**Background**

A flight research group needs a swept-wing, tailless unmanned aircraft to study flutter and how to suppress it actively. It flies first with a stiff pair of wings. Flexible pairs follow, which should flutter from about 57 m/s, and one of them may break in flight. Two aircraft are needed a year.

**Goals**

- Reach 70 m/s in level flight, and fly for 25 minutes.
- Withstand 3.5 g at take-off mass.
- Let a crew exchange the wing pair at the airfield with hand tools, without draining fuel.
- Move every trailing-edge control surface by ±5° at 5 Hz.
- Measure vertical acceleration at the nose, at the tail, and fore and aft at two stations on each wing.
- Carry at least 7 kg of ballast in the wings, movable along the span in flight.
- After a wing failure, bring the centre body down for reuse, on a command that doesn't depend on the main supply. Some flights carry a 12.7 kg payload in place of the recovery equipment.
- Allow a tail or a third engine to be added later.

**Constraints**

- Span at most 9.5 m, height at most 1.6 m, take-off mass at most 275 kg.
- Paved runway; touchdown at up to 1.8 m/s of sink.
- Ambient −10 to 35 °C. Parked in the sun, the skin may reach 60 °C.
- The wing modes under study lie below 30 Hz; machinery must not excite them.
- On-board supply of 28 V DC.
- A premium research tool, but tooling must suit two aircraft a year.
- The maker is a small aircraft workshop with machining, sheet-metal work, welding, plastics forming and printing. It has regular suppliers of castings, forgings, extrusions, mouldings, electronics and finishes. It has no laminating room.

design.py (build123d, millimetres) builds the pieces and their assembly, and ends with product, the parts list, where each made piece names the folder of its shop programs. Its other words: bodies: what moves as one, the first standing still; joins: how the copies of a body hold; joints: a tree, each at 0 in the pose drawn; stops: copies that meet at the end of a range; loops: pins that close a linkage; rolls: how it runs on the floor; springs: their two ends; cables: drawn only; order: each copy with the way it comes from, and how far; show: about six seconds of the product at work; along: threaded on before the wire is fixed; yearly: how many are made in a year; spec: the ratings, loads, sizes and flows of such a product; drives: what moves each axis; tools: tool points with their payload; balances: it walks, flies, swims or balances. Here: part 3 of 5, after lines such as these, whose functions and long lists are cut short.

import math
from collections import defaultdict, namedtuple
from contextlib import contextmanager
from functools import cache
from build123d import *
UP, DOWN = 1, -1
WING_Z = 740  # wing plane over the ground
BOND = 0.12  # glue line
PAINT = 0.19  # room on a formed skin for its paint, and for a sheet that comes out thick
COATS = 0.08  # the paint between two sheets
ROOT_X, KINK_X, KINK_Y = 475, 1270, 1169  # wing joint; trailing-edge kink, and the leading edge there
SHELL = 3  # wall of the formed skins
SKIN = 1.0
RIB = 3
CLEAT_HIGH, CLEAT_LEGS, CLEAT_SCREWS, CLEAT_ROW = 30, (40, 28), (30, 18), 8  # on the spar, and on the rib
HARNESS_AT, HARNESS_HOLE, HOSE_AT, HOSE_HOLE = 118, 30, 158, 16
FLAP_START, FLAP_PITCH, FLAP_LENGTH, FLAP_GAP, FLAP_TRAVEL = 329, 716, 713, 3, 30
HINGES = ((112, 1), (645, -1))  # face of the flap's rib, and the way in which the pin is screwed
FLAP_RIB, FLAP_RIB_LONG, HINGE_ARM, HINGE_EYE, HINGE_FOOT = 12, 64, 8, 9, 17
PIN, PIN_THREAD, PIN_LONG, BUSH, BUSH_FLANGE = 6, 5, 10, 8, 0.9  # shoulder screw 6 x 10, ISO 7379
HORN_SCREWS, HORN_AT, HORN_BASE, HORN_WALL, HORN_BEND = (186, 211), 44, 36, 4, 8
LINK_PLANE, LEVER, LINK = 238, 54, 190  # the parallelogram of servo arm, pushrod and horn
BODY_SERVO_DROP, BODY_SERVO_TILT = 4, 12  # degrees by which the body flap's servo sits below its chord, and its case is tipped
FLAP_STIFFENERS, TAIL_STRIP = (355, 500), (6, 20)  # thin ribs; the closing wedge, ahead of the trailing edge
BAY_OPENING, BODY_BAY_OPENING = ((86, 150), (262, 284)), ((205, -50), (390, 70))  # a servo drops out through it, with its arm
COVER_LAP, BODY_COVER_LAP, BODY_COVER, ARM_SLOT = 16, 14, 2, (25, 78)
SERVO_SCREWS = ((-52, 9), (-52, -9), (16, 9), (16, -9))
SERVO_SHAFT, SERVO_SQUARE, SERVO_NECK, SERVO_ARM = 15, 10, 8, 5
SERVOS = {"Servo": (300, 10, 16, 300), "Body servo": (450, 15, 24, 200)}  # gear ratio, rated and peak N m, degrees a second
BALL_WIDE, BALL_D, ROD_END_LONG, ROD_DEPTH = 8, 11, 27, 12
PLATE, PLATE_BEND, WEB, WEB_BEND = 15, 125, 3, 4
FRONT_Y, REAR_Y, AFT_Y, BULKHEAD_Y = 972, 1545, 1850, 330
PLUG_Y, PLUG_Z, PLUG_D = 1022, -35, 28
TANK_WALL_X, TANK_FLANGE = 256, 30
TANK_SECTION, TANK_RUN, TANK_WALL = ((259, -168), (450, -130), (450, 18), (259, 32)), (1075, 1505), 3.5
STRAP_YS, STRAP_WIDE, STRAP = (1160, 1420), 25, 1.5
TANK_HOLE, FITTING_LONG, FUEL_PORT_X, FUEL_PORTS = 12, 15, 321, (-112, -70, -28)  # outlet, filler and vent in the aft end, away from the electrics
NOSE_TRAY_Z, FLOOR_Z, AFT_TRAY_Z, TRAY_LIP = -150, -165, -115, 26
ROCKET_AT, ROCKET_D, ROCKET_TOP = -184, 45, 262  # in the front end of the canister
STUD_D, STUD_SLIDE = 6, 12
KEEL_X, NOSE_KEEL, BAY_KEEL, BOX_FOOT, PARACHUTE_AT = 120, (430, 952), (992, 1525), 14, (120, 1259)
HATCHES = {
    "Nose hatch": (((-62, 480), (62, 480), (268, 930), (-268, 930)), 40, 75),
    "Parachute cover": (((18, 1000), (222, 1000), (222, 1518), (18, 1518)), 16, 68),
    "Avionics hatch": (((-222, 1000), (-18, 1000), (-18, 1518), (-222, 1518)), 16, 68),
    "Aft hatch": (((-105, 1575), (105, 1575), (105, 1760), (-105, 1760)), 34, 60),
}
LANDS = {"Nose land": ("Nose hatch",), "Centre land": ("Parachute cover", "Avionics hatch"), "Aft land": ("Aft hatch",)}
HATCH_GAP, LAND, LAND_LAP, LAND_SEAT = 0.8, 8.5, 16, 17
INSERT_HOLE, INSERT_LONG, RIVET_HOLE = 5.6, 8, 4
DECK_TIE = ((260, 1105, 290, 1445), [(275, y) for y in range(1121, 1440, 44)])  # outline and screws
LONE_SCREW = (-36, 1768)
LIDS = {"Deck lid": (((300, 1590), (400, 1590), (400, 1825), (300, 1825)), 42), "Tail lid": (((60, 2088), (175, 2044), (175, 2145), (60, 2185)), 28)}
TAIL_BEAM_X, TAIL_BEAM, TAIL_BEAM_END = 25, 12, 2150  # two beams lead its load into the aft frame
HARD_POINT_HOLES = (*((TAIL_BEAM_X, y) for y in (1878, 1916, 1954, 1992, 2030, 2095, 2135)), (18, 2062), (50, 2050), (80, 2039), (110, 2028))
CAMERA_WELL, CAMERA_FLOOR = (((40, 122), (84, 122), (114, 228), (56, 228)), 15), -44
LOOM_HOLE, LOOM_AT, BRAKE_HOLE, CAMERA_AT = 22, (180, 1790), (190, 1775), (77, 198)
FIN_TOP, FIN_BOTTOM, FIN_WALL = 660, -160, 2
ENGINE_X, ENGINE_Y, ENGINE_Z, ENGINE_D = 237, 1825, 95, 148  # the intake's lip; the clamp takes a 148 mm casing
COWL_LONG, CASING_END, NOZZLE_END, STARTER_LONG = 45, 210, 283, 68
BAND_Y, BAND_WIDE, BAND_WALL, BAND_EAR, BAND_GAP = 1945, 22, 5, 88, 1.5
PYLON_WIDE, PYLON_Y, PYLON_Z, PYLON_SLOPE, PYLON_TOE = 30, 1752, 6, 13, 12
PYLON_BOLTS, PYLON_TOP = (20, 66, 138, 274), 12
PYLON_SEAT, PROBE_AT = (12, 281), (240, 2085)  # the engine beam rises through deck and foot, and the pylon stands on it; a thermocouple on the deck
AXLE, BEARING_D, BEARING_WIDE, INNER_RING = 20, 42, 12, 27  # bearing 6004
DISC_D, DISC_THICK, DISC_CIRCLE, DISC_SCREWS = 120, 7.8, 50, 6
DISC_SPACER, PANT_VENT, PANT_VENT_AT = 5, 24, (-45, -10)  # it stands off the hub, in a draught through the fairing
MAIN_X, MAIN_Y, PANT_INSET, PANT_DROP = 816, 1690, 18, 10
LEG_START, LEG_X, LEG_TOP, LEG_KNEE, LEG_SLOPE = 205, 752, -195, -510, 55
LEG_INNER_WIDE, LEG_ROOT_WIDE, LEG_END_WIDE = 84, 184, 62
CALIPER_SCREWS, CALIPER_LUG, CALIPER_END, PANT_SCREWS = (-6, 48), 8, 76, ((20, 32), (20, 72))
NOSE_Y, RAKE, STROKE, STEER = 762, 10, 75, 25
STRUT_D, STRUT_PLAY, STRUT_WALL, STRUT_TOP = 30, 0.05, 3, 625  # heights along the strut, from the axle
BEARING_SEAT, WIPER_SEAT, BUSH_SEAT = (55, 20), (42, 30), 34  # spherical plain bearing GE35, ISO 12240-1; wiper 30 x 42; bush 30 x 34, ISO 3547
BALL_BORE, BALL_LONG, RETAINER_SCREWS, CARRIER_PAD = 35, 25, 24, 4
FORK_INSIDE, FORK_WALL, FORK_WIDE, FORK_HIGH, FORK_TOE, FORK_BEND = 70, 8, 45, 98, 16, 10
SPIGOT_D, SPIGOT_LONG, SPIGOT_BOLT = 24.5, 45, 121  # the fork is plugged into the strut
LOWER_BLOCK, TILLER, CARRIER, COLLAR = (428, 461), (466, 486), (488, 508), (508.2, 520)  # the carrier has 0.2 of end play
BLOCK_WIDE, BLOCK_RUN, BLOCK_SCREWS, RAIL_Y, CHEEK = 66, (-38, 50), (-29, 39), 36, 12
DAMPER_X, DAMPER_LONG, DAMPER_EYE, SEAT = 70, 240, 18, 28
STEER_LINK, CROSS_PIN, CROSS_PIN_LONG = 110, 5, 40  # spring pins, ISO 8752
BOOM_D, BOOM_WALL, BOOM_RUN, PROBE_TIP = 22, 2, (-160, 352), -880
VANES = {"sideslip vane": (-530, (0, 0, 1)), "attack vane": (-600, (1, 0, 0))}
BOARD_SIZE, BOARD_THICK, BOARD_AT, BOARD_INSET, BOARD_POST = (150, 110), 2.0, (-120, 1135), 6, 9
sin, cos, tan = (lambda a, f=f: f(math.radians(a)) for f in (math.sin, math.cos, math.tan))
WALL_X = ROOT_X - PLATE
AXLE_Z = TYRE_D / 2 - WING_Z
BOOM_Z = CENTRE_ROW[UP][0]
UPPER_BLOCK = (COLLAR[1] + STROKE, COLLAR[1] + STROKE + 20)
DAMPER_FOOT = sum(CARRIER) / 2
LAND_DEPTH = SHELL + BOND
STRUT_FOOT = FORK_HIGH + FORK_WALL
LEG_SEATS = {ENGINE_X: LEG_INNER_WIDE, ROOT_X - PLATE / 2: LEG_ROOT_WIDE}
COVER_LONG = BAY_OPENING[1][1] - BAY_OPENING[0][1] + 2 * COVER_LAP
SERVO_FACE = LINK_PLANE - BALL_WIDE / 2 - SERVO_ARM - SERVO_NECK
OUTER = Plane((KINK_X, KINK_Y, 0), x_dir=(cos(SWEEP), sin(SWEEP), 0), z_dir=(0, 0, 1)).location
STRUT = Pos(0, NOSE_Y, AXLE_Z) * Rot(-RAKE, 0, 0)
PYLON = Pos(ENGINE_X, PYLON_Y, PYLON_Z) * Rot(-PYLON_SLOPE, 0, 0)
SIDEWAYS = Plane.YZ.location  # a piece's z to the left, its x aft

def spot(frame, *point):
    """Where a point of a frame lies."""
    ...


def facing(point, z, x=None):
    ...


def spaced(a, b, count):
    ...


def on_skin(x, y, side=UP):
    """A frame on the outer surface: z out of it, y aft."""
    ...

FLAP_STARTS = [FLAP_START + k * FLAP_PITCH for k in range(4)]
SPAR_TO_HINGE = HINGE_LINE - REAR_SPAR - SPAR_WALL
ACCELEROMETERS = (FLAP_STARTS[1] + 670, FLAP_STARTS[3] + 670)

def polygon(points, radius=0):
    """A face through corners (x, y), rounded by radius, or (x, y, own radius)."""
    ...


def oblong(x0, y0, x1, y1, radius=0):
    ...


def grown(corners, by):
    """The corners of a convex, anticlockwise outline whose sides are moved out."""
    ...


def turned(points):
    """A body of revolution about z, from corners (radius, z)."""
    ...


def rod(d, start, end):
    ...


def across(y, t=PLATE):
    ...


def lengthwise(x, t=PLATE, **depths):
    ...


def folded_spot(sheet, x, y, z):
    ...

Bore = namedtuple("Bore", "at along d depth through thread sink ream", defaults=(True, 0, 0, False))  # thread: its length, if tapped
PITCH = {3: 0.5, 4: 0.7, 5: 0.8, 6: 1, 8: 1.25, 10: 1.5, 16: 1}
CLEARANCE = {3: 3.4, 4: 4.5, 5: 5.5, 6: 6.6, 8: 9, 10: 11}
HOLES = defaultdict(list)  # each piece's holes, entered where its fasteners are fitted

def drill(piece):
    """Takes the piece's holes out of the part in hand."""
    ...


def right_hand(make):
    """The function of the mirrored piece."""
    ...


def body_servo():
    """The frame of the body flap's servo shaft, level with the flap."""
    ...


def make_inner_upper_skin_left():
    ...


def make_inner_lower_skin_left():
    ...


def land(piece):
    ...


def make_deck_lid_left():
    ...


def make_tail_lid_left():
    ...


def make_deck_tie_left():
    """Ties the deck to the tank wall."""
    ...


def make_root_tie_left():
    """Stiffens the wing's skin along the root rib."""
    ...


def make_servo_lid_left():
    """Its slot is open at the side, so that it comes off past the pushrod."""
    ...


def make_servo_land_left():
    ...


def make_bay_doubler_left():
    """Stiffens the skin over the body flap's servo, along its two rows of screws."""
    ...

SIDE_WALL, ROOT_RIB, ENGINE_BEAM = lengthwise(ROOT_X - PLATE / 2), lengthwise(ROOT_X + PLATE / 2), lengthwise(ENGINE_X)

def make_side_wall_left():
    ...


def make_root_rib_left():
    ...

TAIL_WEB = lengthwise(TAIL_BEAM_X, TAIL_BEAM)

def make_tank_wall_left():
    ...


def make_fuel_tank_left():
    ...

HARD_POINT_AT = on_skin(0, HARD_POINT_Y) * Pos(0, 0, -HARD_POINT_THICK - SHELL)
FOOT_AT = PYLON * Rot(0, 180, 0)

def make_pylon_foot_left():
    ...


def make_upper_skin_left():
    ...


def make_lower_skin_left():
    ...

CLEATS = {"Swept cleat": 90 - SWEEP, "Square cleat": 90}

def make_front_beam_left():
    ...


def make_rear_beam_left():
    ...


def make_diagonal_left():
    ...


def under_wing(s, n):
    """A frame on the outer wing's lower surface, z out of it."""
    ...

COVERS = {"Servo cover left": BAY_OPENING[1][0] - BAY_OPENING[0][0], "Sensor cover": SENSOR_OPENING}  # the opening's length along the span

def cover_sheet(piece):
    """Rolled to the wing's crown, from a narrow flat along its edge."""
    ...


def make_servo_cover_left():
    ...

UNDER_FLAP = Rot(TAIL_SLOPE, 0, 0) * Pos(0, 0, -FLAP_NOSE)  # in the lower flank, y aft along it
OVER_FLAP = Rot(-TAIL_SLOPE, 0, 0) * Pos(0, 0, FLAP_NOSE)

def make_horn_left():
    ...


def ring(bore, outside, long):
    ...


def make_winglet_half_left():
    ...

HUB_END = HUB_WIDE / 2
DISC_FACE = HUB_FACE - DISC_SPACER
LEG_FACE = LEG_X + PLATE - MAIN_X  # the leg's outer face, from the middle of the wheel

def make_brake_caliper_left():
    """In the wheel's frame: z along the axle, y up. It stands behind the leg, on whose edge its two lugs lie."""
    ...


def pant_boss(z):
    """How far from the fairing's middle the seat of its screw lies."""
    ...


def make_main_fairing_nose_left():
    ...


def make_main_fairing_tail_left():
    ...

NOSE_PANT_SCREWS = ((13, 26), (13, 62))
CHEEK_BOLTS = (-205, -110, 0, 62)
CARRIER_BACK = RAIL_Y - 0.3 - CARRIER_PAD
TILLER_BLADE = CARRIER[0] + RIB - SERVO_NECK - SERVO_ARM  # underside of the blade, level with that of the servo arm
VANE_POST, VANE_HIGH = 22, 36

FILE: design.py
def make_air_data_probe():
    """Along z, forward from the boom tube's mouth; y is up."""
    long, bore = BOOM_RUN[0] - PROBE_TIP, BOOM_D / 2 - BOOM_WALL - 0.05
    with BuildPart() as probe:
        add(turned(((0, -50), (bore, -50), (bore, 0), (BOOM_D / 2, 0), (8, 30), (8, 345), (9.5, 352), (9.5, 460), (7, 490), (6.5, 545), (4, 565), (4, long - 5, 4), (1.5, long), (0, long))))
        for y, (x, _, z) in VANES.values():
            root, way = Vector(0, 0, BOOM_RUN[0] - y), Vector(x, z, 0)
            add(rod(10, root, root + way * VANE_POST))
            add(rod(4.06, root + way * 9.5, root + way * VANE_POST), mode=Mode.SUBTRACT)
        drill("Air data probe")
    return probe.part


def make_flow_vane():
    with BuildPart() as vane:
        add(rod(4, (0, 0, 10), (0, 0, VANE_HIGH)))
        add(rod(3, (0, -16, VANE_HIGH), (0, 24, VANE_HIGH)))
        add(rod(7, (0, -26, VANE_HIGH), (0, -12, VANE_HIGH)))
        with BuildSketch(Plane.YZ):
            add(polygon(((12, VANE_HIGH - 4), (38, VANE_HIGH - 12), (38, VANE_HIGH + 16), (12, VANE_HIGH + 4)), 2))
        extrude(amount=0.5, both=True)
    return vane.part


# Bought boxes: what it is, grams, finish, size, and its sockets on top
BOXES = {
    "Main battery": ("lithium battery 7S 25.9 V 25 Ah in a case with feet, with 40 A fuse, protection board and thermistor", 4300, "#27406b plastic", (110, 200, 100), 2),
    "Engine battery": ("lithium iron phosphate battery 3S 9.9 V 5.8 Ah in a case with feet, with 40 A fuse, protection board and thermistor", 560, "#27406b plastic", (52, 105, 48), 2),
    "Flight computer": ("flight control computer 28 V 40 W, with recorder and servo bus ports", 2900, "#8a7a4e paint", (150, 160, 110), 7),
    "Navigation unit": ("inertial and satellite navigation unit 28 V 8 W", 900, "#b8bcc8 paint", (130, 85, 60), 2),
    "Rate gyro": ("three-axis rate gyro 28 V 3 W", 350, "#b8962e paint", (60, 60, 50), 1),
    "Air data unit": ("air data unit 28 V 2 W", 400, "dark grey paint", (90, 70, 45), 2),
    "Radio": ("command, telemetry and video radio 28 V 45 W", 1300, "dark grey paint", (80, 120, 50), 5),
    "Termination receiver": ("flight termination receiver with its own battery, 28 V 3 W", 900, "#c0281e paint", (80, 120, 50), 5),
    "Engine controller": ("turbine control unit 10 V, with pump, starter and fuel valve outputs", 150, "black plastic", (52, 85, 25), 5),
    "Fuel pump": ("fuel gear pump 10 V 40 W, 1.4 l/min, with filter and shut-off valve", 330, "aluminium", (44, 110, 42), 3),
    "Air trap": ("header tank 0.25 l with a membrane pick-up that passes no air", 110, "white plastic", (56, 70, 70), 2),
    "Brake actuator": ("servo-driven brake master cylinder 28 V 30 W", 950, "black paint", (60, 170, 55), 3),
    "Contactor": ("battery contactor 28 V 100 A, with inputs for a master switch and a remote cut-off", 420, "black plastic", (60, 90, 60), 5),
    "Parachute": ("ballistic parachute for 250 kg in its canister, with a rocket of 600 N", 12700, "#d0d0c8 paint", (165, 440, 175), 1),
    "Water pump": ("brushless gear pump 28 V 12 W, with its reversing driver on the servo bus, and a tee on one port", 190, "black plastic", (46, 60, 34), 0),
    "Accelerometer": ("accelerometer, 10 g, on the sensor bus, with plug", 20, "#2a62b8 paint", (18, 18, 14), 0),
    "Deck thermocouple": ("surface thermocouple, type K", 5, "stainless steel", (12, 24, 4), 0),
}
# These reach under the fixed deck: the far foot is slotted and slides under two studs, and the near one is screwed down through the hatch
HOOKED = ("Main battery", "Engine battery", "Air data unit", "Radio", "Termination receiver", "Engine controller", "Fuel pump")
SOCKET_HIGH = 10


def socket_spots(piece):
    (wide, long, high), count = BOXES[piece][3:]
    return [(0, y, high + SOCKET_HIGH) for y in spaced(-long / 2, long / 2, count + 1)[1:-1]]


def side_footed(piece):
    """A narrow box has its feet at the sides, a wide or a hooked one at the ends."""
    return BOXES[piece][3][0] < 65 and piece not in HOOKED


def foot_screws(piece):
    _, grams, _, (wide, long, _), _ = BOXES[piece]
    if side_footed(piece):
        return [(i * (wide + BOX_FOOT) / 2, v) for i in (-1, 1) for v in ((-0.3 * long, 0.3 * long) if grams > 800 else (0,))]
    return [(j * round(0.3 * wide), i * (long + BOX_FOOT) / 2) for i in (-1, 1) for j in (-1, 1)]


def box_unit(piece):
    wide, long, high = BOXES[piece][3]
    with BuildPart() as unit:
        with BuildSketch():
            RectangleRounded(wide, long, min(wide, long) / 10)
        extrude(amount=high)
        chamfer(unit.edges().group_by(Axis.Z)[-1], min(wide, long) / 25)
        if any(hole.through for hole in HOLES[piece]):
            with BuildSketch():
                RectangleRounded(*((wide + 2 * BOX_FOOT, long) if side_footed(piece) else (wide, long + 2 * BOX_FOOT)), 4)
                for x, y in foot_screws(piece)[:2] * (piece in HOOKED):
                    add(oblong(x - STUD_D / 2 - 0.1, y - BOX_FOOT, x + STUD_D / 2 + 0.1, y + STUD_D / 2 + 0.1, STUD_D / 2), mode=Mode.SUBTRACT)
            extrude(amount=WEB)
        for x, y, z in socket_spots(piece):
            add(rod(13, (x, y, high), (x, y, z)))
        if piece == "Parachute":
            add(Pos(0, ROCKET_AT) * turned(((0, high), (ROCKET_D / 2, high), (ROCKET_D / 2, ROCKET_TOP, 12), (0, ROCKET_TOP))))
        drill(piece)
    return unit.part


ANTENNAS = {  # what it is, grams, finish, size, place
    "Puck antenna": ("command and telemetry puck antenna", 60, "black plastic", (40, 40, 20), (-58, 402)),
    "Navigation antenna": ("satellite navigation antenna", 110, "#c9c9e6 plastic", (44, 68, 20), (58, 402)),
    "Command antenna": ("low-profile UHF antenna for the termination receiver", 120, "#7f80b4 plastic", (22, 105, 24), (0, 1000)),
    "Patch antenna": ("flat video antenna", 70, "#c9c9e6 plastic", (56, 84, 7), (-130, 1430)),
    "Wing camera": ("bullet camera 12 V 1 W that watches the winglet", 60, "dark grey paint", (46, 20, 18), (350, 880)),
}


def antenna(piece):
    wide, long, high = ANTENNAS[piece][3]
    with BuildPart() as unit:
        with BuildSketch():
            RectangleRounded(wide, long, min(wide, long) / 2 - 1)
        extrude(amount=high)
        fillet(unit.edges().group_by(Axis.Z)[-1], min(wide, long, 2 * high) / 3)
    return unit.part


def make_pilot_camera():
    with BuildPart() as camera:
        extrude(oblong(-9, -4, 9, 18, 3), amount=30)
        add(Pos(0, 0, 36) * Rot(90, 0, 0) * turned(((0, -20), (12, -20, 3), (12, 20), (13.5, 22), (13.5, 34), (10, 34), (9, 31), (0, 32))))
    return camera.part


def make_root_connector():
    """Half of a blind-mate connector: its flange lies on the plate, and its face in the wing joint."""
    with BuildPart() as plug:
        add(turned(((0, -PLATE), (PLUG_D / 2, -PLATE), (PLUG_D / 2, 14), (11, 20), (0, 20))))
        with BuildSketch():
            SlotOverall(56, 32, rotation=90)
        extrude(amount=3)
        drill("Root connector")
    return plug.part


def board_holes():
    return [(i * (BOARD_SIZE[0] / 2 - BOARD_INSET), j * (BOARD_SIZE[1] / 2 - BOARD_INSET)) for i in (-1, 1) for j in (-1, 1)]


def make_power_board():
    with BuildPart() as board:
        with BuildSketch():
            Rectangle(*BOARD_SIZE)
            with Locations(board_holes()):
                Circle(1.6, mode=Mode.SUBTRACT)
        extrude(amount=BOARD_THICK)
    return board.part


def make_board_post():
    return ring(3, 4.2, BOARD_POST + WEB)


STANDARDS = {"Cap screw": "ISO4762", "Button screw": "ISO7380", "Countersunk screw": "ISO10642", "Set screw": "ISO4026", "Threaded rod": "ROD"}
HEADS = {"Cap screw": {3: 5.5, 4: 7, 5: 8.5, 6: 10, 8: 13, 10: 16}, "Button screw": {3: 5.7, 4: 7.6, 5: 9.5, 6: 10.5, 8: 14, 10: 17.5}}
NUTS = {5: (8, 4.7, 6.2), 10: (16, 8.4, 11.4), 16: (19,)}
WASHERS = {"Washer M4": (4.3, 12, 1), "Leg washer": (10.5, 25, 4), "Wheel washer": (10.5, 25, 4), "Winglet spacer": (6.4, 12, FIN_WALL), "Disc spacer": (4.2, 9, DISC_SPACER),
           "Thrust washer": (32, 54, TILLER[0] - LOWER_BLOCK[1] - WEB)}


def make_screw(kind, d, long):
    r, tip = d / 2, min(0.12 * d, 0.6)
    shank = [(0, -long), (r - tip, -long), (r, tip - long)]
    head = HEADS.get(kind, {}).get(d, 0) / 2
    top, line = {"Cap screw": (d, [(r, 0), (head, 0), (head, 0.9 * d), (0.9 * head, d)]), "Button screw": (0.55 * d, [(r, 0), (head, 0), (head, 0.08 * d), (0.8 * head, 0.38 * d), (0.45 * head, 0.55 * d)]),
                 "Countersunk screw": (0, [(r, -0.62 * d), (1.12 * d, 0)])}.get(kind, (0, [(r, 0)]))
    with BuildPart() as screw:
        add(turned([*shank, *line, (0, top)]))
        if kind != "Threaded rod":
            with BuildSketch(Plane.XY.offset(top)):
                RegularPolygon({"Cap screw": 0.4, "Set screw": 0.25}.get(kind, 0.3) * d, 6, major_radius=False)
            extrude(amount=-0.4 * d, mode=Mode.SUBTRACT)
    return screw.part


def make_lock_nut(d):
    flats, body, high = NUTS[d]
    with BuildPart() as nut:
        with BuildSketch():
            RegularPolygon(flats / 2, 6, major_radius=False)
        extrude(amount=body)
        add(rod(flats - 1, (0, 0, body), (0, 0, high)))
        Cylinder(d / 2, 3 * high, mode=Mode.SUBTRACT)
    return nut.part


def make_jam_nut(d):
    with BuildPart() as nut:
        with BuildSketch():
            RegularPolygon(NUTS[d][0] / 2, 6, major_radius=False)
            Circle(d / 2, mode=Mode.SUBTRACT)
        extrude(amount=min(d / 2, 5))
    return nut.part


make_inner_upper_skin_right, make_inner_lower_skin_right = right_hand(make_inner_upper_skin_left), right_hand(make_inner_lower_skin_left)
make_upper_skin_right, make_lower_skin_right = right_hand(make_upper_skin_left), right_hand(make_lower_skin_left)
make_deck_lid_right, make_tail_lid_right, make_servo_lid_right = right_hand(make_deck_lid_left), right_hand(make_tail_lid_left), right_hand(make_servo_lid_left)
make_side_wall_right, make_root_rib_right, make_tank_wall_right = right_hand(make_side_wall_left), right_hand(make_root_rib_left), right_hand(make_tank_wall_left)
make_front_beam_right, make_rear_beam_right, make_diagonal_right = right_hand(make_front_beam_left), right_hand(make_rear_beam_left), right_hand(make_diagonal_left)
make_bay_doubler_right, make_horn_right, make_pylon_foot_right = right_hand(make_bay_doubler_left), right_hand(make_horn_left), right_hand(make_pylon_foot_left)
make_main_fairing_nose_right, make_main_fairing_tail_right = right_hand(make_main_fairing_nose_left), right_hand(make_main_fairing_tail_left)
make_winglet_half_right, make_servo_cover_right, make_servo_land_right = right_hand(make_winglet_half_left), right_hand(make_servo_cover_left), right_hand(make_servo_land_left)
make_brake_caliper_right = right_hand(make_brake_caliper_left)
make_fuel_tank_right, make_deck_tie_right, make_root_tie_right = right_hand(make_fuel_tank_left), right_hand(make_deck_tie_left), right_hand(make_root_tie_left)


# ---------------------------------------------------------------- Layout: places, fasteners, joints and order

# Every screw that has no lock nut goes in with threadlocker, but for those in plastics and their inserts, which have a nylon patch
Copy = namedtuple("Copy", "name piece at")
PLACES, BODIES, SCREWS, ORDER = defaultdict(list), defaultdict(list), {}, [[]]
JOINS, JOINTS, LOOPS, STOPS, DRIVES, SPRINGS, WHEELS, CABLES = ([] for _ in range(8))
X, Y, Z = Vector(1, 0, 0), Vector(0, 1, 0), Vector(0, 0, 1)
FINISHES = {"power": "#b02020 rubber", "signal": "black rubber", "fuel": "#d8b830 rubber", "water": "#4a90c8 rubber", "air": "white rubber", "brake": "black rubber", "bridle": "#b4b8bc fabric", "earth": "#40a040 rubber"}


def axes(frame):
    plane = Plane(frame)
    return plane.x_dir, plane.y_dir, plane.z_dir


def listed(vector, digits=3):
    return [round(v, digits) + 0 for v in vector]


def join(kind, copy, *others):
    JOINS.extend([copy.name, other.name, kind] for other in others)


class Side:
    """Fits out the left side (1), or the right (-1) as its mirror image."""

    def __init__(self, sign, word):
        self.sign, self.word = sign, word

    def way(self, vector):
        x, y, z = vector
        return Vector(self.sign * x, y, z)

    def point(self, point):
        return self.way(point) + Z * WING_Z

    def place(self, piece, at=Location(), body="frame", flip="x"):
        """flip: the piece's axis across which it is symmetric, or across which its other hand is mirrored."""
        x, _, z = map(self.way, axes(at))
        if self.sign < 0:
            x, z = -x if flip == "x" else x, -z if flip == "z" else z
            stem, _, hand = piece.rpartition(" ")
            piece = {"left": f"{stem} right", "right": f"{stem} left"}.get(hand, piece)
        PLACES[piece].append(facing(self.point(at.position), z, x))
        BODIES[body].append(f"{piece}-{len(PLACES[piece])}")
        return Copy(BODIES[body][-1], piece, PLACES[piece][-1])

    def step(self, names, come=None, travel=0, **words):
        """come: the way it comes from, or a list of moves. Like copies that come the same way share a step."""
        way = {"path": [listed(self.way(move)) for move in come]} if isinstance(come, list) else {"from": listed(self.way(come), 5), "travel": travel} if come else {}
        step, steps = {"put": names, **way, **words}, ORDER[-1]
        if come and steps and {**steps[-1], "put": names} == step and {name.rpartition("-")[0] for name in steps[-1]["put"] + names} == {names[0].rpartition("-")[0]} != {""}:
            steps[-1]["put"] += names
        else:
            steps.append(step)

    def put(self, piece, at=Location(), come=None, travel=0, body="frame", flip="x", **words):
        copy = self.place(piece, at, body, flip)
        self.step([copy.name], come, travel, **words)
        return copy

    def unit(self, come, travel, *parts):
        """The parts of a bought unit, each as (piece, place, body, flip)."""
        copies = [self.place(*part) for part in parts]
        self.step([copy.name for copy in copies], come, travel)
        return copies

    @contextmanager
    def group(self, name, come, travel):
        ORDER.append([])
        yield
        steps = ORDER.pop()
        ORDER[-1].append({"group": name, "steps": steps})
        self.step([f"@{name}"], come, travel)

    def bore(self, copy, at, along, *sizes, **words):
        back, piece = copy.at.inverse(), copy.piece
        start = spot(back, *self.point(at))
        along = spot(back, *self.point(Vector(at) + along)) - start
        if piece.endswith(" right"):
            piece, start, along = piece.replace(" right", " left"), RIGHT.way(start), RIGHT.way(along)
        hole = Bore(start, along, *sizes, **words)
        ends = [start, start + along * hole.depth] if hole.through else [start]
        if not any((other.at - end).length < 0.3 for other in HOLES[piece] for end in ends):
            HOLES[piece].append(hole)

    def screw(self, kind, d, long, at, along, *stack, body="frame", clear=0, then=None, close=False):
        """stack: (copy, thickness) from the head down; None has its hole already. The last is tapped: through, or blind if its thickness is 0."""
        piece, at, depth = f"{kind} M{d}x{long}", Vector(at), 0
        SCREWS[piece] = kind, d, long
        for copy, thick in stack[:-1]:
            if copy:
                self.bore(copy, at + along * depth, along, d + 0.1 if close else CLEARANCE[d], thick, sink=round(2.24 * d + 0.3, 1) * (kind == "Countersunk screw" and not depth))
            depth += thick
        copy, thick = stack[-1]
        if copy:
            thread = thick or math.ceil(long - depth + 1.5 * PITCH[d])
            self.bore(copy, at + along * depth, along, d, thick or thread + 2 * PITCH[d], bool(thick), thread)
        return self.put(piece, facing(at, -along), [along * -(long + 2), then] if then else -along, long + 2 + clear, body)

    def bolt(self, d, long, at, along, *stack, body="frame"):
        """A cap screw in close holes, with a lock nut."""
        depth = 0
        for copy, thick in stack:
            if copy:
                self.bore(copy, at + along * depth, along, d + 0.1, thick)
            depth += thick
        self.screw("Cap screw", d, long, at, along, (None, 0), body=body)
        self.put(f"Lock nut M{d}", facing(at + along * depth, along), along, long - depth + 2, body)

    def washer(self, piece, at, along, body="frame"):
        """Returns where the screw's head then lies."""
        self.put(piece, facing(at, -along), -along, 12, body)
        return at - along * WASHERS[piece][2]

    def clinch(self, sheet, at, out, thick):
        """A nut M4, pressed into the sheet's face at a point."""
        self.bore(sheet, at, -out, 5.4, thick)
        join("press", self.put("Clinch nut", facing(at, out), out, 8), sheet)

    def insert(self, land, at, out):
        """A brass thread M4, melted into a plastic land that is opened often."""
        self.bore(land, at, -out, INSERT_HOLE, LAND)
        join("press", self.put("Threaded insert", facing(at, -out), out, 12), land)

    def through_skin(self, piece, sheet, at, d, paint, wall):
        """A port, switch or socket, with its nut inside."""
        out = axes(at)[2]
        self.bore(sheet, at.position, -out, d + 0.5, wall)
        self.put(piece, at * Pos(0, 0, paint), out, 32)
        self.put(f"Jam nut M{d}", facing(spot(at, 0, 0, -wall - paint), -out), -out, 28)

    def cleat(self, piece, corner, out, away, *walls, from_above=False):
        """In the corner of a spar and a rib. out: the spar's normal; away: along it. walls: (copy, thickness) behind each leg; a thin one is bolted, a thick one tapped."""
        at = facing(corner, out, out.cross(away))
        rib_leg = at * Rot(CLEATS[piece], 0, 0)
        come, travel = (axes(at)[0] * math.copysign(1, axes(at)[0].Z), 80) if from_above else ((out + axes(rib_leg)[2]).normalized(), 12)
        copy = self.put(piece, at, come, travel)
        for frame, y, stack in zip((at, rib_leg), (-CLEAT_SCREWS[0], CLEAT_SCREWS[1]), walls):
            depth = WEB + sum(thick for _, thick in stack)
            for x in (-CLEAT_ROW, CLEAT_ROW):
                if stack[-1][1] > WEB:
                    self.screw("Cap screw", 5, 16 if depth < 20 else 25, spot(frame, x, y, WEB), -axes(frame)[2], (copy, WEB), *stack)
                else:
                    self.bolt(5, 14, spot(frame, x, y, WEB), -axes(frame)[2], (copy, WEB), *stack)

    def grommet(self, hole, at, out, drilled=None):
        if drilled:
            self.bore(drilled, at, -out, hole, RIB)
        self.put(f"Grommet {hole}", facing(at, out), out, 10)

    def hinge(self, name, on, moves, at, axis, **words):
        JOINTS.append({"name": name, "type": "hinge", "on": on, "moves": moves, "at": listed(self.point(at)), "axis": listed(self.way(axis) * self.sign, 6), **words})

    def cable(self, kind, d, *corners, end="frame"):
        """Straight from corner to corner, and round each in a bend."""
        points = [self.point(p) for p, before in zip(corners, (None, *corners)) if before is None or (Vector(p) - Vector(before)).length > 0.5]
        legs = [b - a for a, b in zip(points, points[1:])]
        through = [(points[0], legs[0])]
        for k, (corner, before, after) in enumerate(zip(points[1:], legs, legs[1:])):
            back = min(4 * d * tan(before.get_angle(after) / 2) + d, before.length * (0.49 if k else 0.95), after.length * (0.49 if k < len(legs) - 2 else 0.95))
            through += [(corner - before.normalized() * back, before), (corner + after.normalized() * back, after)]
        through.append((points[-1], legs[-1]))
        CABLES.append({"d": d, "finish": FINISHES[kind], "through": [[end if k > len(through) - 4 else "frame", listed(p, 1), listed(v.normalized())] for k, (p, v) in enumerate(through)]})


LEFT, RIGHT = SIDES = Side(1, "left"), Side(-1, "right")


def end_bolts(side, plate, member, y, top, bottom, along):
    """Sunk screws from the wing joint, through a wall, into the end of a frame or beam."""
    for z in (top - 12, top - 34, bottom + 34, bottom + 12) if top - bottom > 100 else (top - 11, bottom + 11):
        side.screw("Countersunk screw", 8, 35, (ROOT_X, y, round(z)), along, (plate, PLATE), (member, 0))


def root_connector(side, plate, x, out):
    at = facing((x, PLUG_Y, PLUG_Z), out, Y)
    plug = side.put("Root connector", at, out, 25)
    for y in (-21, 21):
        side.screw("Cap screw", 4, 10, spot(at, 0, y, 3), -out, (plug, 3), (plate, 0), clear=20)


def tank_fitting(side, tank, at, out, wall, piece="Tank fitting"):
    side.bore(tank, at, -out, TANK_HOLE, wall)
    bush = side.put("Tank bush", facing(at, out), out, 10)
    join("press", side.put(piece, facing(at, out), out, 12), bush)

def fit_frame():
    """Side walls, cross frames, engine beams and tank walls; returns what the shells are bonded to, and the beams."""
    frames = {y: LEFT.put(piece, across(y).at, Z, 400) for piece, y in (("Rear frame", REAR_Y), ("Front frame", FRONT_Y), ("Aft frame", AFT_Y))}
    walls, beams, tail_beams, bonded = {}, {}, {}, [*frames.values()]
    for side in SIDES:
        wall = walls[side] = side.put("Side wall left", SIDE_WALL.at, X, 30)
        for y, frame in frames.items():
            end_bolts(side, wall, frame, y, *(across(y).edge(WALL_X - 12, level) for level in (UP, DOWN)), -X)
        root_connector(side, wall, WALL_X, -X)
        beam = beams[side] = side.put("Engine beam", ENGINE_BEAM.at, Z, 300, flip="z")
        join("glue", beam, frames[AFT_Y])
        for z in (8, -60, -150):
            side.screw("Countersunk screw", 8, 35, (ENGINE_X, REAR_Y - PLATE / 2, z), Y, (frames[REAR_Y], PLATE), (beam, 0))
        tail_beams[side] = side.put("Tail beam", TAIL_WEB.at, Y, 30, flip="z")
        for z in (-40, -100, -158):
            side.screw("Countersunk screw", 6, 30, (TAIL_BEAM_X, AFT_Y - PLATE / 2, z), Y, (frames[AFT_Y], PLATE), (tail_beams[side], 0))
        tank_wall = side.put("Tank wall left", come=Z, travel=350)
        for z in (PLUG_Z - 14, PLUG_Z + 14):
            side.grommet(HOSE_HOLE, Vector(TANK_WALL_X, PLUG_Y, z), -X)
        for y, way in ((FRONT_Y, -1), (REAR_Y, 1)):
            for z in (-120, 10):
                side.screw("Cap screw", 5, 12, (TANK_WALL_X + TANK_FLANGE - 11, y - way * (PLATE / 2 + WEB), z), Y * way, (tank_wall, WEB), (frames[y], 0))
        tank = side.put("Fuel tank left", across(sum(TANK_RUN) / 2).at, Z, 300)
        for z in FUEL_PORTS:
            tank_fitting(side, tank, Vector(FUEL_PORT_X, TANK_RUN[1], z), Y, TANK_WALL)
        for y in STRAP_YS:
            join("tie", side.put("Tank strap", across(y).at, flip="z", in_place="tied"), tank)
        bonded += [wall, beam, tank_wall]
    return frames, walls, beams, tail_beams, bonded


def fit_servo(side, name, at, wall, limit, on="frame", turn=0, sense=1, kind="Servo"):
    """A servo behind a thin wall, with its arm; returns the arm and its frame. The limit is the controller's."""
    shaft, arm_body, arm_at = axes(at)[2], f"{name} arm", at * Pos(0, 0, SERVO_NECK + SERVO_ARM / 2) * Rot(0, 0, turn)
    case, output = side.unit(-shaft, 30, (f"{kind} case", at, on, "y"), (f"{kind} output", at * Rot(0, 0, turn), arm_body))
    for x, y in SERVO_SCREWS:
        side.screw("Cap screw", 4, 10, spot(at, x, y, RIB), -shaft, (wall, RIB), (case, 0), body=on)
    arm = side.put("Servo arm", arm_at, shaft, 10, arm_body)
    head = side.washer("Washer M4", spot(arm_at, 0, 0, SERVO_ARM / 2), -shaft, arm_body)
    side.screw("Button screw", 4, 10, head, -shaft, (None, 1.2), (output, 0), body=arm_body)
    side.hinge(name, on, arm_body, at.position, shaft * sense, range=[-limit, limit])
    DRIVES.append({"joint": name, "by": [case.name, output.name], **dict(zip(("rated", "peak", "speed"), SERVOS[kind][1:])), "brake": False})
    return arm, arm_at


def fit_pushrod(side, name, arm, arm_at, lever, lever_body, far, seat, thick, come):
    """From the servo arm's eye to the ball at far, which is bolted along seat to the lever."""
    shaft, body = axes(arm_at)[2], f"{name} rod"
    near = spot(arm_at, 0, -LEVER, (SERVO_ARM + BALL_WIDE) / 2)
    along, long = (far - near).normalized(), round((far - near).length) - 2 * (ROD_END_LONG - ROD_DEPTH)
    SCREWS[f"Pushrod M5x{long}"] = "Threaded rod", 5, long
    with side.group(f"{name} pushrod", come, 40):
        side.put(f"Pushrod M5x{long}", facing(near + along * (ROD_END_LONG - ROD_DEPTH), -along), body=body)
        for centre, inward, holder in ((near, along, f"{name} arm"), (far, -along, lever_body)):
            side.put("Jam nut M5", facing(centre + inward * ROD_END_LONG, inward, shaft.cross(inward)), -inward, 20, body)
            side.unit(-inward, 20, ("Rod end", facing(centre, shaft, inward), body, "y"), ("Rod end ball", facing(centre, shaft), holder))
    side.bolt(5, 20, near + shaft * BALL_WIDE / 2, -shaft, (None, BALL_WIDE), (arm, SERVO_ARM), body=f"{name} arm")
    if thick > 5:
        side.screw("Cap screw", 5, 16, far - seat * BALL_WIDE / 2, seat, (None, BALL_WIDE), (lever, thick), body=lever_body)
    else:
        side.bolt(5, 20, far - seat * BALL_WIDE / 2, seat, (None, BALL_WIDE), (lever, thick), body=lever_body)
    side.hinge(body, f"{name} arm", body, near, shaft)
    LOOPS.append({"between": [body, lever_body], "at": listed(side.point(far)), "axis": listed(side.way(shaft), 6)})


STEERING_SERVO = STRUT * facing((0, -STEER_LINK, CARRIER[0] + RIB), -Z, Y)


def fit_nose_gear_mount(frame):
    """Cheeks, bearings, strut and dampers: built and pinned on the bench, and fitted as one. Returns the strut."""
    _, aft_way, up = axes(STRUT)
    top, cheek_x = DAMPER_FOOT + DAMPER_LONG, BLOCK_WIDE / 2 + CHEEK
    with LEFT.group("nose gear mount", -Z, 400):
        lower, lid = LEFT.put("Lower bearing block", STRUT * Pos(0, 0, LOWER_BLOCK[0])), STRUT * Pos(0, 0, LOWER_BLOCK[1])
        join("press", LEFT.put("Strut wiper", lid * Pos(0, 0, -WIPER_SEAT[1]), up, 40), lower)
        with LEFT.group("lower strut bearing", up, 30):
            ball = LEFT.put("Spherical bearing", lid * Pos(0, 0, -BEARING_SEAT[1]))
            join("press", LEFT.put("Slide bush", lid * Pos(0, 0, -(BEARING_SEAT[1] + BALL_LONG) / 2), up, 30), ball)
        join("press", ball, lower)
        retainer = LEFT.put("Bearing retainer", lid, up, 10)
        for side in SIDES:
            for y in (BLOCK_SCREWS[0], -BLOCK_SCREWS[0]):
                side.screw("Button screw", 4, 10, spot(lid, RETAINER_SCREWS, y, WEB), -up, (retainer, WEB), (lower, 0))
        washer = LEFT.put("Thrust washer", lid * Pos(0, 0, WEB), up, 10)
        cheeks = {side: side.put("Gear cheek", Pos(cheek_x - CHEEK / 2, 0, 0) * SIDEWAYS, X, 30, flip="z") for side in SIDES}
        upper = LEFT.put("Upper bearing block", STRUT * Pos(0, 0, UPPER_BLOCK[0]), -aft_way, 120)
        join("press", LEFT.put("Strut bush", STRUT * facing((0, 0, UPPER_BLOCK[1]), -Z), up, 30), upper)
        for side in SIDES:
            for block, heights in ((lower, LOWER_BLOCK), (upper, UPPER_BLOCK)):
                for y in BLOCK_SCREWS:
                    side.screw("Cap screw", 6, 25, spot(STRUT, cheek_x, y, sum(heights) / 2), -X, (cheeks[side], CHEEK), (block, 0))
        tie = LEFT.put("Gear tie", STRUT * Pos(0, 0, top) * SIDEWAYS, up, 60)
        tiller = LEFT.put("Tiller", STRUT * Pos(0, 0, TILLER[0]), [up * 3, aft_way * -100], 0, "strut")
        with LEFT.group("steering servo", -aft_way, 120):
            carrier = LEFT.put("Carrier", STRUT * Pos(0, 0, CARRIER[0]), body="carrier")
            join("press", LEFT.put("Strut bush", STRUT * Pos(0, 0, CARRIER[0]), -up, 30, "carrier"), carrier)
            back = STRUT * facing((0, CARRIER_BACK, DAMPER_FOOT), Y, X)
            pad = LEFT.put("Carrier pad", back, aft_way, 10, "carrier")
            for side in SIDES:
                side.screw("Button screw", 4, 12, spot(back, RETAINER_SCREWS, 0, CARRIER_PAD), -aft_way, (pad, CARRIER_PAD), (carrier, 0), body="carrier")
            arm, arm_at = fit_servo(LEFT, "steering", STEERING_SERVO, carrier, STEER, "carrier", turn=180, sense=-1)
        collar = LEFT.put("Strut collar", STRUT * Pos(0, 0, COLLAR[0]), X, 90, "strut")
        strut = LEFT.put("Nose strut", STRUT, -up, 220, "strut")
        for hub, height, hub_radius in ((tiller, sum(TILLER) / 2 - 4, 23), (collar, sum(COLLAR) / 2, 22)):
            centre = spot(STRUT, 0, 0, height)
            for copy, half_wide in ((hub, hub_radius), (strut, STRUT_D / 2)):
                LEFT.bore(copy, centre - X * half_wide, X, CROSS_PIN, 2 * half_wide)
            join("press", LEFT.put("Cross pin", facing(centre + X * CROSS_PIN_LONG / 2, -X), -X, 150, "strut"), hub, strut)
        fit_pushrod(LEFT, "steering", arm, arm_at, tiller, "strut", spot(STRUT, LEVER, 0, TILLER_BLADE - BALL_WIDE / 2), up, TILLER[1] - TILLER_BLADE, X)
        for side in SIDES:
            foot = STRUT * Pos(DAMPER_X, 0, DAMPER_FOOT)
            side.put("Damper spacer", STRUT * Pos(cheek_x, 0, top) * SIDEWAYS, X, 30)
            with side.group(f"{side.word} damper", X, 60):
                side.put("Damper body", foot, body="carrier")
                spring = side.put("Strut spring", foot * Pos(0, 0, SEAT), up, 130)
                side.put("Damper rod", foot, up, 130)
            SPRINGS.append({"copy": spring.name, "from": ["carrier", listed(side.point(spot(foot, 0, 0, SEAT)))], "to": ["frame", listed(side.point(spot(foot, 0, 0, DAMPER_LONG - SEAT)))]})
            side.screw("Cap screw", 8, 35, spot(foot, DAMPER_EYE / 2, 0, 0), -X, (None, DAMPER_EYE), (carrier, 0), body="carrier")
            side.screw("Cap screw", 8, 60, spot(foot, DAMPER_EYE / 2, 0, DAMPER_LONG), -X, (None, DAMPER_X + DAMPER_EYE / 2 - cheek_x), (cheeks[side], CHEEK), (tie, 0))
    for side in SIDES:
        for z in CHEEK_BOLTS:
            side.screw("Cap screw", 6, 30, (cheek_x - CHEEK / 2, FRONT_Y + PLATE / 2, z), -Y, (frame, PLATE), (cheeks[side], 0), then=Z * -150 if z < FLOOR_Z else None)
    JOINTS.append({"name": "nose strut", "type": "slide", "on": "frame", "moves": "carrier", "at": listed(LEFT.point(spot(STRUT, 0, 0, CARRIER[0]))), "axis": listed(up, 6), "range": [0, STROKE]})
    STOPS.extend({"joint": "nose strut", "at": at, "between": [a.name, b.name]} for at, a, b in ((0, tiller, washer), (STROKE, collar, upper)))
    LEFT.hinge("nose fork", "carrier", "strut", STRUT.position, up)
    return strut


def fit_wheel(side, name, at, on, come, travel, braked):
    """Hub and tyre on two bearings; returns the axle of a wheel without a brake, else None."""
    out = axes(at)[2]
    with side.group(name, come, travel):
        hub, tyre = side.unit(None, 0, ("Wheel hub", at, name), ("Tyre", at, name))
        for z, way in ((-HUB_END, -1), (HUB_END - BEARING_WIDE, 1)):
            _, outer = side.unit(out * way, 25, ("Bearing inner ring", at * Pos(0, 0, z), on), ("Bearing outer ring", at * Pos(0, 0, z), name))
            join("press", outer, hub)
            if way < 0:
                side.put("Bearing spacer", at * Pos(0, 0, BEARING_WIDE - HUB_END), out, 50, on)
        if braked:
            seats = [at * Rot(0, 0, 30 + 360 * k / DISC_SCREWS) * Pos(DISC_CIRCLE / 2, 0, DISC_FACE) for k in range(DISC_SCREWS)]
            for seat in seats:
                side.put("Disc spacer", seat, -out, 10, name)
            rotor = side.put("Brake disc", at * Pos(0, 0, DISC_FACE - DISC_THICK), -out, 10, name)
            for seat in seats:
                side.screw("Button screw", 4, 20, spot(seat, 0, 0, -DISC_THICK), out, (rotor, DISC_THICK), (None, DISC_SPACER), (hub, 0), body=name)
        else:
            axle = side.put("Nose axle", at, -out, 80, on)
            side.put("Axle spacer", at * Pos(0, 0, HUB_END), out, 20, on)
    side.hinge(name, on, name, at.position, out)
    WHEELS.append([name, tyre.name])
    return None if braked else axle


def fit_nose_leg(strut):
    _, aft_way, up = axes(STRUT)
    with LEFT.group("nose leg", -up, SPIGOT_LONG + 10):
        fork = LEFT.put("Nose fork", STRUT, body="strut")
        spigot = LEFT.put("Fork spigot", STRUT, up, 20, "strut")
        LEFT.bore(fork, spot(STRUT, 0, 0, STRUT_FOOT), -up, SPIGOT_D, FORK_WALL)
        join("weld", fork, spigot)
    LEFT.bore(spigot, spot(STRUT, 0, -SPIGOT_D / 2, SPIGOT_BOLT), aft_way, 5.1, SPIGOT_D)
    LEFT.bolt(5, 40, spot(STRUT, 0, -STRUT_D / 2, SPIGOT_BOLT), aft_way, (strut, STRUT_D), body="strut")
    axle = fit_wheel(LEFT, "nose wheel", STRUT * SIDEWAYS, "strut", -up, 140, False)
    for side in SIDES:
        side.screw("Button screw", 8, 20, spot(STRUT, FORK_INSIDE / 2 + FORK_WALL, 0, 0), -X, (fork, FORK_WALL), (None, 0.3 * (side is LEFT)), (axle, 0), body="strut")
    for piece, way in (("Nose fairing nose", -1), ("Nose fairing tail", 1)):
        pant = LEFT.put(piece, STRUT, aft_way * way, 140, "strut")
        for side in SIDES:
            for y, z in NOSE_PANT_SCREWS:
                side.screw("Cap screw", 5, 30, spot(STRUT, pant_boss(z), way * y, z), -X, (pant, pant_boss(z) - FORK_INSIDE / 2 - FORK_WALL), (fork, FORK_WALL), body="strut")


def fit_main_gear(side, wall, beam):
    centre = Pos(MAIN_X, MAIN_Y, AXLE_Z)
    at = centre * SIDEWAYS
    leg = side.put("Main leg", Pos(0, MAIN_Y, 0), -Z, 40, flip="y")
    for (x, wide), stub in zip(LEG_SEATS.items(), (beam, wall)):
        for y in (18 - wide / 2, wide / 2 - 18):
            side.screw("Cap screw", 8, 35, (x, MAIN_Y + y, LEG_TOP - PLATE), Z, (leg, PLATE), (stub, 0))
    inside = spot(at, 0, 0, LEG_FACE - PLATE)
    side.bore(leg, inside, X, AXLE, PLATE, ream=True)
    axle = side.put("Main axle", at, X, 20)
    side.screw("Button screw", 10, 25, side.washer("Leg washer", inside, X), X, (None, WASHERS["Leg washer"][2] + 2), (axle, 0))
    fit_wheel(side, f"{side.word} wheel", at, "frame", X, 70, True)
    side.screw("Button screw", 10, 25, side.washer("Wheel washer", spot(at, 0, 0, HUB_END), -X), -X, (None, WASHERS["Wheel washer"][2] + 0.5), (axle, 0))
    caliper = side.put("Brake caliper left", at, Y, 50)
    for z in CALIPER_SCREWS:
        side.screw("Cap screw", 5, 16, inside + Vector(PLATE / 2, LEG_END_WIDE / 2 + CALIPER_LUG, z), -Y, (caliper, CALIPER_LUG), (leg, 0))
    for piece, way in (("Main fairing nose left", -1), ("Main fairing tail left", 1)):
        pant = side.put(piece, centre, Y * way, 140)
        for y, z in PANT_SCREWS:
            grip = pant_boss(z + PANT_DROP) + PANT_INSET + LEG_FACE - PLATE
            side.screw("Cap screw", 5, 5 * round(grip / 5) + 10, spot(centre, LEG_FACE - PLATE - grip, way * y, z), X, (pant, grip), (leg, PLATE))


def fit_box(side, piece, tray, x, y, z, turn=0):
    """A box whose screws are reached through a hatch, by which it comes out; returns its sockets."""
    at = Pos(x, y, z) * Rot(0, 0, turn)
    feet = [spot(at, *foot, 0) for foot in foot_screws(piece)]
    studs = feet[:2] * (piece in HOOKED)
    for foot in feet:
        side.clinch(tray, foot - Z * WEB, -Z, WEB)
    for foot in studs:
        side.put("Foot stud", Pos(foot), Z, 10)
    unit = side.put(piece, at, [axes(at)[1] * STUD_SLIDE, Z * 40] if studs else Z, 40)
    for foot in feet[len(studs):]:
        side.screw("Cap screw", 4, 8, foot + Z * WEB, -Z, (unit, WEB), (None, 0))
    return [spot(at, *p) for p in socket_spots(piece)]


def fit_trays(frames):
    """The three trays with their equipment; returns the sockets of each box, the bulkhead, the keels and the boom's socket."""
    sockets, keels = {}, []

    def fit_keels(piece, tray):
        keels.extend(side.put(piece, lengthwise(KEEL_X).at, -Z, 30, flip="z") for side in SIDES)
        join("glue", tray, *keels[-2:])

    def lip_screws(tray, z, y, way, xs):
        for side in SIDES:
            for x in xs:
                side.screw("Cap screw", 5, 12, (x, y - way * (PLATE / 2 + WEB), z - TRAY_LIP + 9), Y * way, (tray, WEB), (frames[y], 0))

    with LEFT.group("nose tray", -Y, 350):
        tray = LEFT.put("Nose tray")
        bulkhead = LEFT.put("Nose bulkhead", across(BULKHEAD_Y).at, -Y, 20)
        socket = LEFT.put("Boom socket", Pos(0, BULKHEAD_Y + (WEB + PLATE) / 2, BOOM_Z) * across(0).at, Y, 20)
        LEFT.bore(bulkhead, (0, BULKHEAD_Y - WEB / 2, BOOM_Z), Y, BOOM_D + 0.5, WEB)
        for side in SIDES:
            side.bolt(5, 14, Vector(25, BULKHEAD_Y + WEB / 2 + WEB, NOSE_TRAY_Z - TRAY_LIP + 9), -Y, (tray, WEB), (bulkhead, WEB))
            side.screw("Cap screw", 5, 16, (23, BULKHEAD_Y - WEB / 2, BOOM_Z), Y, (bulkhead, WEB), (socket, PLATE))
            sockets["Main battery"] = fit_box(side, "Main battery", tray, 185, 790, NOSE_TRAY_Z)
        for piece, x, y in (("Air data unit", 0, 470), ("Rate gyro", 0, 590), ("Radio", -88, 600), ("Termination receiver", 88, 600)):
            sockets[piece] = fit_box(LEFT, piece, tray, x, y, NOSE_TRAY_Z)
        join("glue", LEFT.put("Accelerometer", Pos(0, 366, NOSE_TRAY_Z), Z, 20), tray)
        fit_keels("Nose keel", tray)
    lip_screws(tray, NOSE_TRAY_Z, FRONT_Y, 1, (140, 245))

    with LEFT.group("bay floor", -Z, 300):
        floor = LEFT.put("Bay floor")
        for piece, x, y in (("Parachute", *PARACHUTE_AT), ("Contactor", -96, 1033), ("Flight computer", -120, 1290), ("Navigation unit", -120, 1445)):
            sockets[piece] = fit_box(LEFT, piece, floor, x, y, FLOOR_Z)
        posts = [Vector(BOARD_AT[0] + x, BOARD_AT[1] + y, FLOOR_Z - WEB) for x, y in board_holes()]
        for foot in posts:
            LEFT.bore(floor, foot, Z, 4.2, WEB)
            join("press", LEFT.put("Board post", Pos(foot), -Z, 20), floor)
        LEFT.put("Power board", Pos(*BOARD_AT, FLOOR_Z + BOARD_POST), Z, 40)
        for foot in posts:
            LEFT.screw("Cap screw", 3, 8, foot + Z * (WEB + BOARD_POST + BOARD_THICK), -Z, (None, 0))
        fit_keels("Bay keel", floor)
    lip_screws(floor, FLOOR_Z, FRONT_Y, -1, (140,))
    lip_screws(floor, FLOOR_Z, REAR_Y, 1, (140,))

    with LEFT.group("aft tray", Z, 200):
        tray = LEFT.put("Aft tray")
        sockets["Brake actuator"] = fit_box(LEFT, "Brake actuator", tray, 0, 1668, AFT_TRAY_Z)
        join("glue", LEFT.put("Accelerometer", Pos(0, 1810, AFT_TRAY_Z), Z, 20), tray)
        for side in SIDES:
            for piece, y in (("Engine battery", 1615), ("Engine controller", 1669), ("Fuel pump", 1720)):
                sockets[piece] = fit_box(side, piece, tray, 72 + BOXES[piece][3][1] / 2, y, AFT_TRAY_Z, 90)
            sockets["Air trap"] = fit_box(side, "Air trap", tray, 86, 1790, AFT_TRAY_Z)
            side.grommet(LOOM_HOLE, Vector(*BRAKE_HOLE, AFT_TRAY_Z), Z, tray)
    lip_screws(tray, AFT_TRAY_Z, REAR_Y, -1, (140,))
    lip_screws(tray, AFT_TRAY_Z, AFT_Y, 1, (140,))
    return sockets, bulkhead, keels, socket


def fit_boom(socket):
    at = facing((0, BOOM_RUN[0], BOOM_Z), -Y, X)
    tube = LEFT.put("Boom tube", facing(at.position, Y, X), -Y, BOOM_RUN[1] + 20)
    LEFT.screw("Set screw", 5, 8, (0, BULKHEAD_Y + (WEB + PLATE) / 2, BOOM_Z + BOOM_D / 2 + 8), -Z, (None, 0))
    LEFT.bore(socket, (0, BULKHEAD_Y + (WEB + PLATE) / 2, BOOM_Z + 20), -Z, 5, 10, True, 10)
    vanes = [("Flow vane", facing((0, y, BOOM_Z), way, Y.cross(Vector(way))), name) for name, (y, way) in VANES.items()]
    probe, *_ = LEFT.unit(-Y, 60, ("Air data probe", at), *vanes)
    LEFT.screw("Button screw", 4, 8, (0, BOOM_RUN[0] + 25, BOOM_Z - BOOM_D / 2), Z, (tube, BOOM_WALL), (probe, 0))
    for name, (y, way) in VANES.items():
        LEFT.hinge(name, "frame", name, (0, y, BOOM_Z), way, range=[-30, 30], holds_by="load")


def deck_screw(side, x, y, cover, backing):
    at = on_skin(x, y)
    side.screw("Button screw", 4, 12, spot(at, 0, 0, PAINT), -axes(at)[2], (None, PAINT), (cover, SHELL), (None, BOND), (backing, LAND))


def hatch_seats(name):
    corners = [Vector(*p) for p in grown(HATCHES[name][0], -LAND_SEAT / 2)]
    return [tuple(a + (b - a) * (k + 0.5) / count)[:2] for a, b in zip(corners, corners[1:] + corners) for count in [round((b - a).length / HATCHES[name][2])] for k in range(count)]


def fit_hatch(name, land):
    for x, y in hatch_seats(name):
        LEFT.insert(land, spot(on_skin(x, y), 0, 0, -LAND_DEPTH), axes(on_skin(x, y))[2])
    cover = LEFT.put(name, come=Z, travel=20)
    for x, y in hatch_seats(name):
        deck_screw(LEFT, x, y, cover, None)
    return cover


def fit_parachute_cover(land):
    """All twenty rivets hold 800 N, three times the suction at top speed. The rocket's 600 N meet the front five, which hold 200 N, and peel the cover aft."""
    cover = LEFT.put("Parachute cover", come=Z, travel=20)
    for at in (on_skin(x, y) for x, y in hatch_seats("Parachute cover")):
        out = axes(at)[2]
        LEFT.bore(cover, at.position, -out, CLEARANCE[4], SHELL)
        LEFT.bore(land, spot(at, 0, 0, -LAND_DEPTH), -out, RIVET_HOLE, LAND)
        join("snap", LEFT.put("Breakaway rivet", at * Pos(0, 0, PAINT), out, 18), land)
    return cover


def hard_point_screw(side, x, y, shell, pad, beam=None):
    """Into the pad, or square through it into the edge of a tail beam."""
    at, up = on_skin(x, y), axes(HARD_POINT_AT)[2]
    out = up if beam else axes(at)[2]
    thick = (at.position - HARD_POINT_AT.position).dot(up) / out.dot(up) - LAND_DEPTH
    side.screw("Button screw", 4, 20 if beam else 12, at.position + out * PAINT, -out, (None, PAINT), (shell, SHELL), (None, BOND), (pad, thick), *[(beam, 0)] * bool(beam))


def skin_grommets(shell, at):
    for side in SIDES:
        side.grommet(LOOM_HOLE, at.position, axes(at)[2], shell)


def fit_upper_shell(bonded, tail_beams):
    with LEFT.group("upper shell", Z, 300):
        shell = LEFT.put("Upper shell")
        lands = {name: LEFT.put(name, come=-Z, travel=40) for name in LANDS}
        lids = [side.put(f"{name} left", come=-Z, travel=40) for name in LIDS for side in SIDES]
        well, pad = LEFT.put("Camera well", come=-Z, travel=90), LEFT.put("Hard point", HARD_POINT_AT, -Z, 40)
        ties = {side: side.put("Deck tie left", come=-Z, travel=40) for side in SIDES}
        join("glue", shell, *lands.values(), *lids, well, pad, *ties.values())
        deck_screw(LEFT, *LONE_SCREW, shell, lands["Aft land"])
        for side in SIDES:
            for x, y in DECK_TIE[1]:
                deck_screw(side, x, y, shell, ties[side])
            for x, y in HARD_POINT_HOLES:
                if x != TAIL_BEAM_X:
                    hard_point_screw(side, x, y, shell, pad)
        join("glue", LEFT.put("Pilot camera", Pos(*CAMERA_AT, CAMERA_FLOOR), Z, 70), well)
        LEFT.bore(well, (CAMERA_AT[0], CAMERA_AT[1] + 7, CAMERA_FLOOR), -Z, 6, SHELL)
    join("glue", shell, *bonded)
    for side in SIDES:
        for x, y in HARD_POINT_HOLES:
            if x == TAIL_BEAM_X:
                hard_point_screw(side, x, y, shell, pad, tail_beams[side])
    skin_grommets(shell, on_skin(*LOOM_AT))
    covers = {name: fit_parachute_cover(lands[land_name]) if name == "Parachute cover" else fit_hatch(name, lands[land_name]) for land_name, names in LANDS.items() for name in names}
    join("glue", LEFT.put("Bridle", come=Z, travel=20), shell)
    for piece, (*_, place) in ANTENNAS.items():
        at, under = on_skin(*place), covers["Avionics hatch"] if piece == "Patch antenna" else shell
        for side in SIDES if piece == "Wing camera" else (LEFT,):
            side.bore(under, at.position, -axes(at)[2], 8, SHELL)
            join("glue", side.put(piece, at * Pos(0, 0, PAINT), axes(at)[2], 20), under)
    at = on_skin(*ANTENNAS["Command antenna"][4])
    LEFT.bore(lands["Centre land"], spot(at, 0, 0, -LAND_DEPTH), -axes(at)[2], 8, LAND)
    return shell


def fit_engine(side, shell, beam):
    at, down, name = facing((ENGINE_X, ENGINE_Y, ENGINE_Z), Y, -X), -axes(PYLON)[2], f"{side.word} engine"
    foot, pylon = side.put("Pylon foot left", FOOT_AT, -down, 30), side.put("Pylon", Pos(ENGINE_X, 0, 0) * SIDEWAYS, Z, 30, flip="z")
    for v in PYLON_BOLTS:  # the screws clamp metal only
        side.screw("Cap screw", 6, 25, spot(PYLON, 0, v, PYLON_TOE), down, (pylon, PYLON_TOE), (beam, 0))
    join("glue", shell, foot, side.put("Deck thermocouple", on_skin(*PROBE_AT) * Pos(0, 0, PAINT), Z, 20))
    band_at, fork = at * Pos(0, 0, BAND_Y - ENGINE_Y), PYLON_WIDE / 2 + 0.1
    cradle = LEFT.put("Engine cradle", Pos((side.sign - 1) * ENGINE_X, 0, 0) * band_at, Z, 50)
    for z in (PYLON_TOP - 9, PYLON_TOP - 25):
        # Both cradles are bolted from the left
        LEFT.screw("Cap screw", 6, 50, (side.sign * ENGINE_X + fork + 9, BAND_Y, z), -X, (cradle, 9), (None, 0.1), (pylon, PYLON_WIDE), (None, 0.1), (cradle, 9), close=True)
    with side.group(name, Z, 100):
        casing, *_, rotor = side.unit(None, 0, *((f"Engine {part}", at) for part in ("casing", "cowl", "starter", "nozzle")), ("Engine rotor", at, name))
        join("clamp", side.put("Hose clamp", at * Pos(0, 0, COWL_LONG + 30) * Rot(0, 0, 140), Y, 230, flip="y"), casing)
    band = side.put("Engine band", band_at, Z, 90)
    for x in (-BAND_EAR, BAND_EAR):
        side.screw("Cap screw", 5, 20, spot(band_at, x, 11, 0), -Z, (band, 11 - BAND_GAP / 2), (None, BAND_GAP), (cradle, 11 - BAND_GAP / 2))
    join("clamp", casing, band, cradle)
    side.hinge(name, "frame", name, at.position, Y * side.sign)
    DRIVES.append({"joint": name, "by": [casing.name, rotor.name], "rated": 12, "peak": 13, "speed": 98000 * 6, "brake": False})  # the turbine's torque at 98,000 rpm


def fit_hinge_arms(side, at, spar, thick):
    along, aft_way, _ = axes(at)
    arms = []
    for face, way in HINGES:
        centre = at * Pos(face - way * (1 + HINGE_ARM / 2), 0, 0)
        arms.append(arm := side.put("Hinge arm", centre * SIDEWAYS, aft_way, 30, flip="z"))
        seat = spot(centre, way * HINGE_ARM / 2, 0, 0)
        side.bore(arm, seat, -along * way, BUSH, HINGE_ARM, ream=True)
        join("press", side.put("Hinge bush", facing(seat, -along * way), along * way, 12), arm)
        for z in (-10, 10):
            side.screw("Cap screw", 4, 12, spot(centre, 0, -SPAR_TO_HINGE - thick, z), aft_way, (spar, thick), (arm, 0))


def fit_flap(side, name, at, arm, arm_at):
    along, aft_way, up = axes(at)
    with side.group(f"{name} surface", aft_way, 60):
        flap = side.put("Flap skin", at, body=name, flip="z")

        def rib(piece, x):
            way = -1 if x < FLAP_LENGTH / 2 else 1
            copy = side.put(piece, at * Pos(x, 0, 0) * SIDEWAYS, along * way, round(min(x, FLAP_LENGTH - x)) + 20, name, "z")
            join("glue", copy, flap)
            return copy

        join("glue", side.put("Tail strip", at * Pos(FLAP_LENGTH / 2, 0, 0) * SIDEWAYS, along, FLAP_LENGTH + 10, name, "z"), flap)
        for x in FLAP_STIFFENERS:
            rib("Flap end rib", x)
        horn_ribs = {x: rib("Flap rib", x) for x in HORN_SCREWS[::-1]}
        hinge_ribs = [rib("Flap rib", face + way * FLAP_RIB / 2) for face, way in HINGES]
        for x in (RIB / 2, FLAP_LENGTH - RIB / 2):
            rib("Flap end rib", x)
        horn = side.put("Horn left", at, -up, 20, name)
        for x, copy in horn_ribs.items():
            side.screw("Cap screw", 4, 12, spot(at * UNDER_FLAP, x, HORN_AT, -HORN_WALL), axes(at * UNDER_FLAP)[2], (horn, HORN_WALL), (flap, SKIN), (None, BOND), (copy, 0), body=name)
        for x, copy in horn_ribs.items():
            side.screw("Button screw", 4, 6, spot(at * OVER_FLAP, x, HORN_AT, 0), -axes(at * OVER_FLAP)[2], (flap, SKIN), (None, BOND), (copy, 0), body=name)
    for (face, way), copy in zip(HINGES, hinge_ribs):
        side.bore(copy, spot(at, face, 0, 0), along * way, PIN_THREAD, FLAP_RIB, True, FLAP_RIB)
        side.put("Hinge pin", facing(spot(at, face, 0, 0), -along * way), -along * way, 2 * PIN_LONG, name)
    side.hinge(f"{name} hinge", "frame", name, at.position, along)
    fit_pushrod(side, name, arm, arm_at, horn, name, spot(at, LINK_PLANE, 0, -LEVER), -along, HORN_WALL, -up)


BODY_SERVO = body_servo() * facing((2 * LINK_PLANE - SERVO_FACE, 0, 0), -X, -Y) * Rot(0, 0, -BODY_SERVO_TILT)


def cover_seats(piece, s):
    """The place of a cover in the outer wing, and the head and direction of each of its screws."""
    (_, n0), (_, n1), reach_s = *BAY_OPENING, COVERS[piece] / 2 - 9
    sheet, at = cover_sheet(piece), OUTER * under_wing(s, (n0 + n1) / 2) * Pos(0, 0, COATS)
    ends = [[spot(at, *folded_spot(sheet, x, y, z)) for z in (SKIN, 0)] for y in (COVER_LAP / 2, COVER_LONG - COVER_LAP / 2) for x in spaced(-reach_s, reach_s, round(reach_s / 26))]
    return at, [(head, (foot - head).normalized()) for head, foot in ends]


WING_COVERS = [*(("Servo cover left", s + (BAY_OPENING[0][0] + BAY_OPENING[1][0]) / 2) for s in FLAP_STARTS), *(("Sensor cover", s) for s in ACCELEROMETERS)]
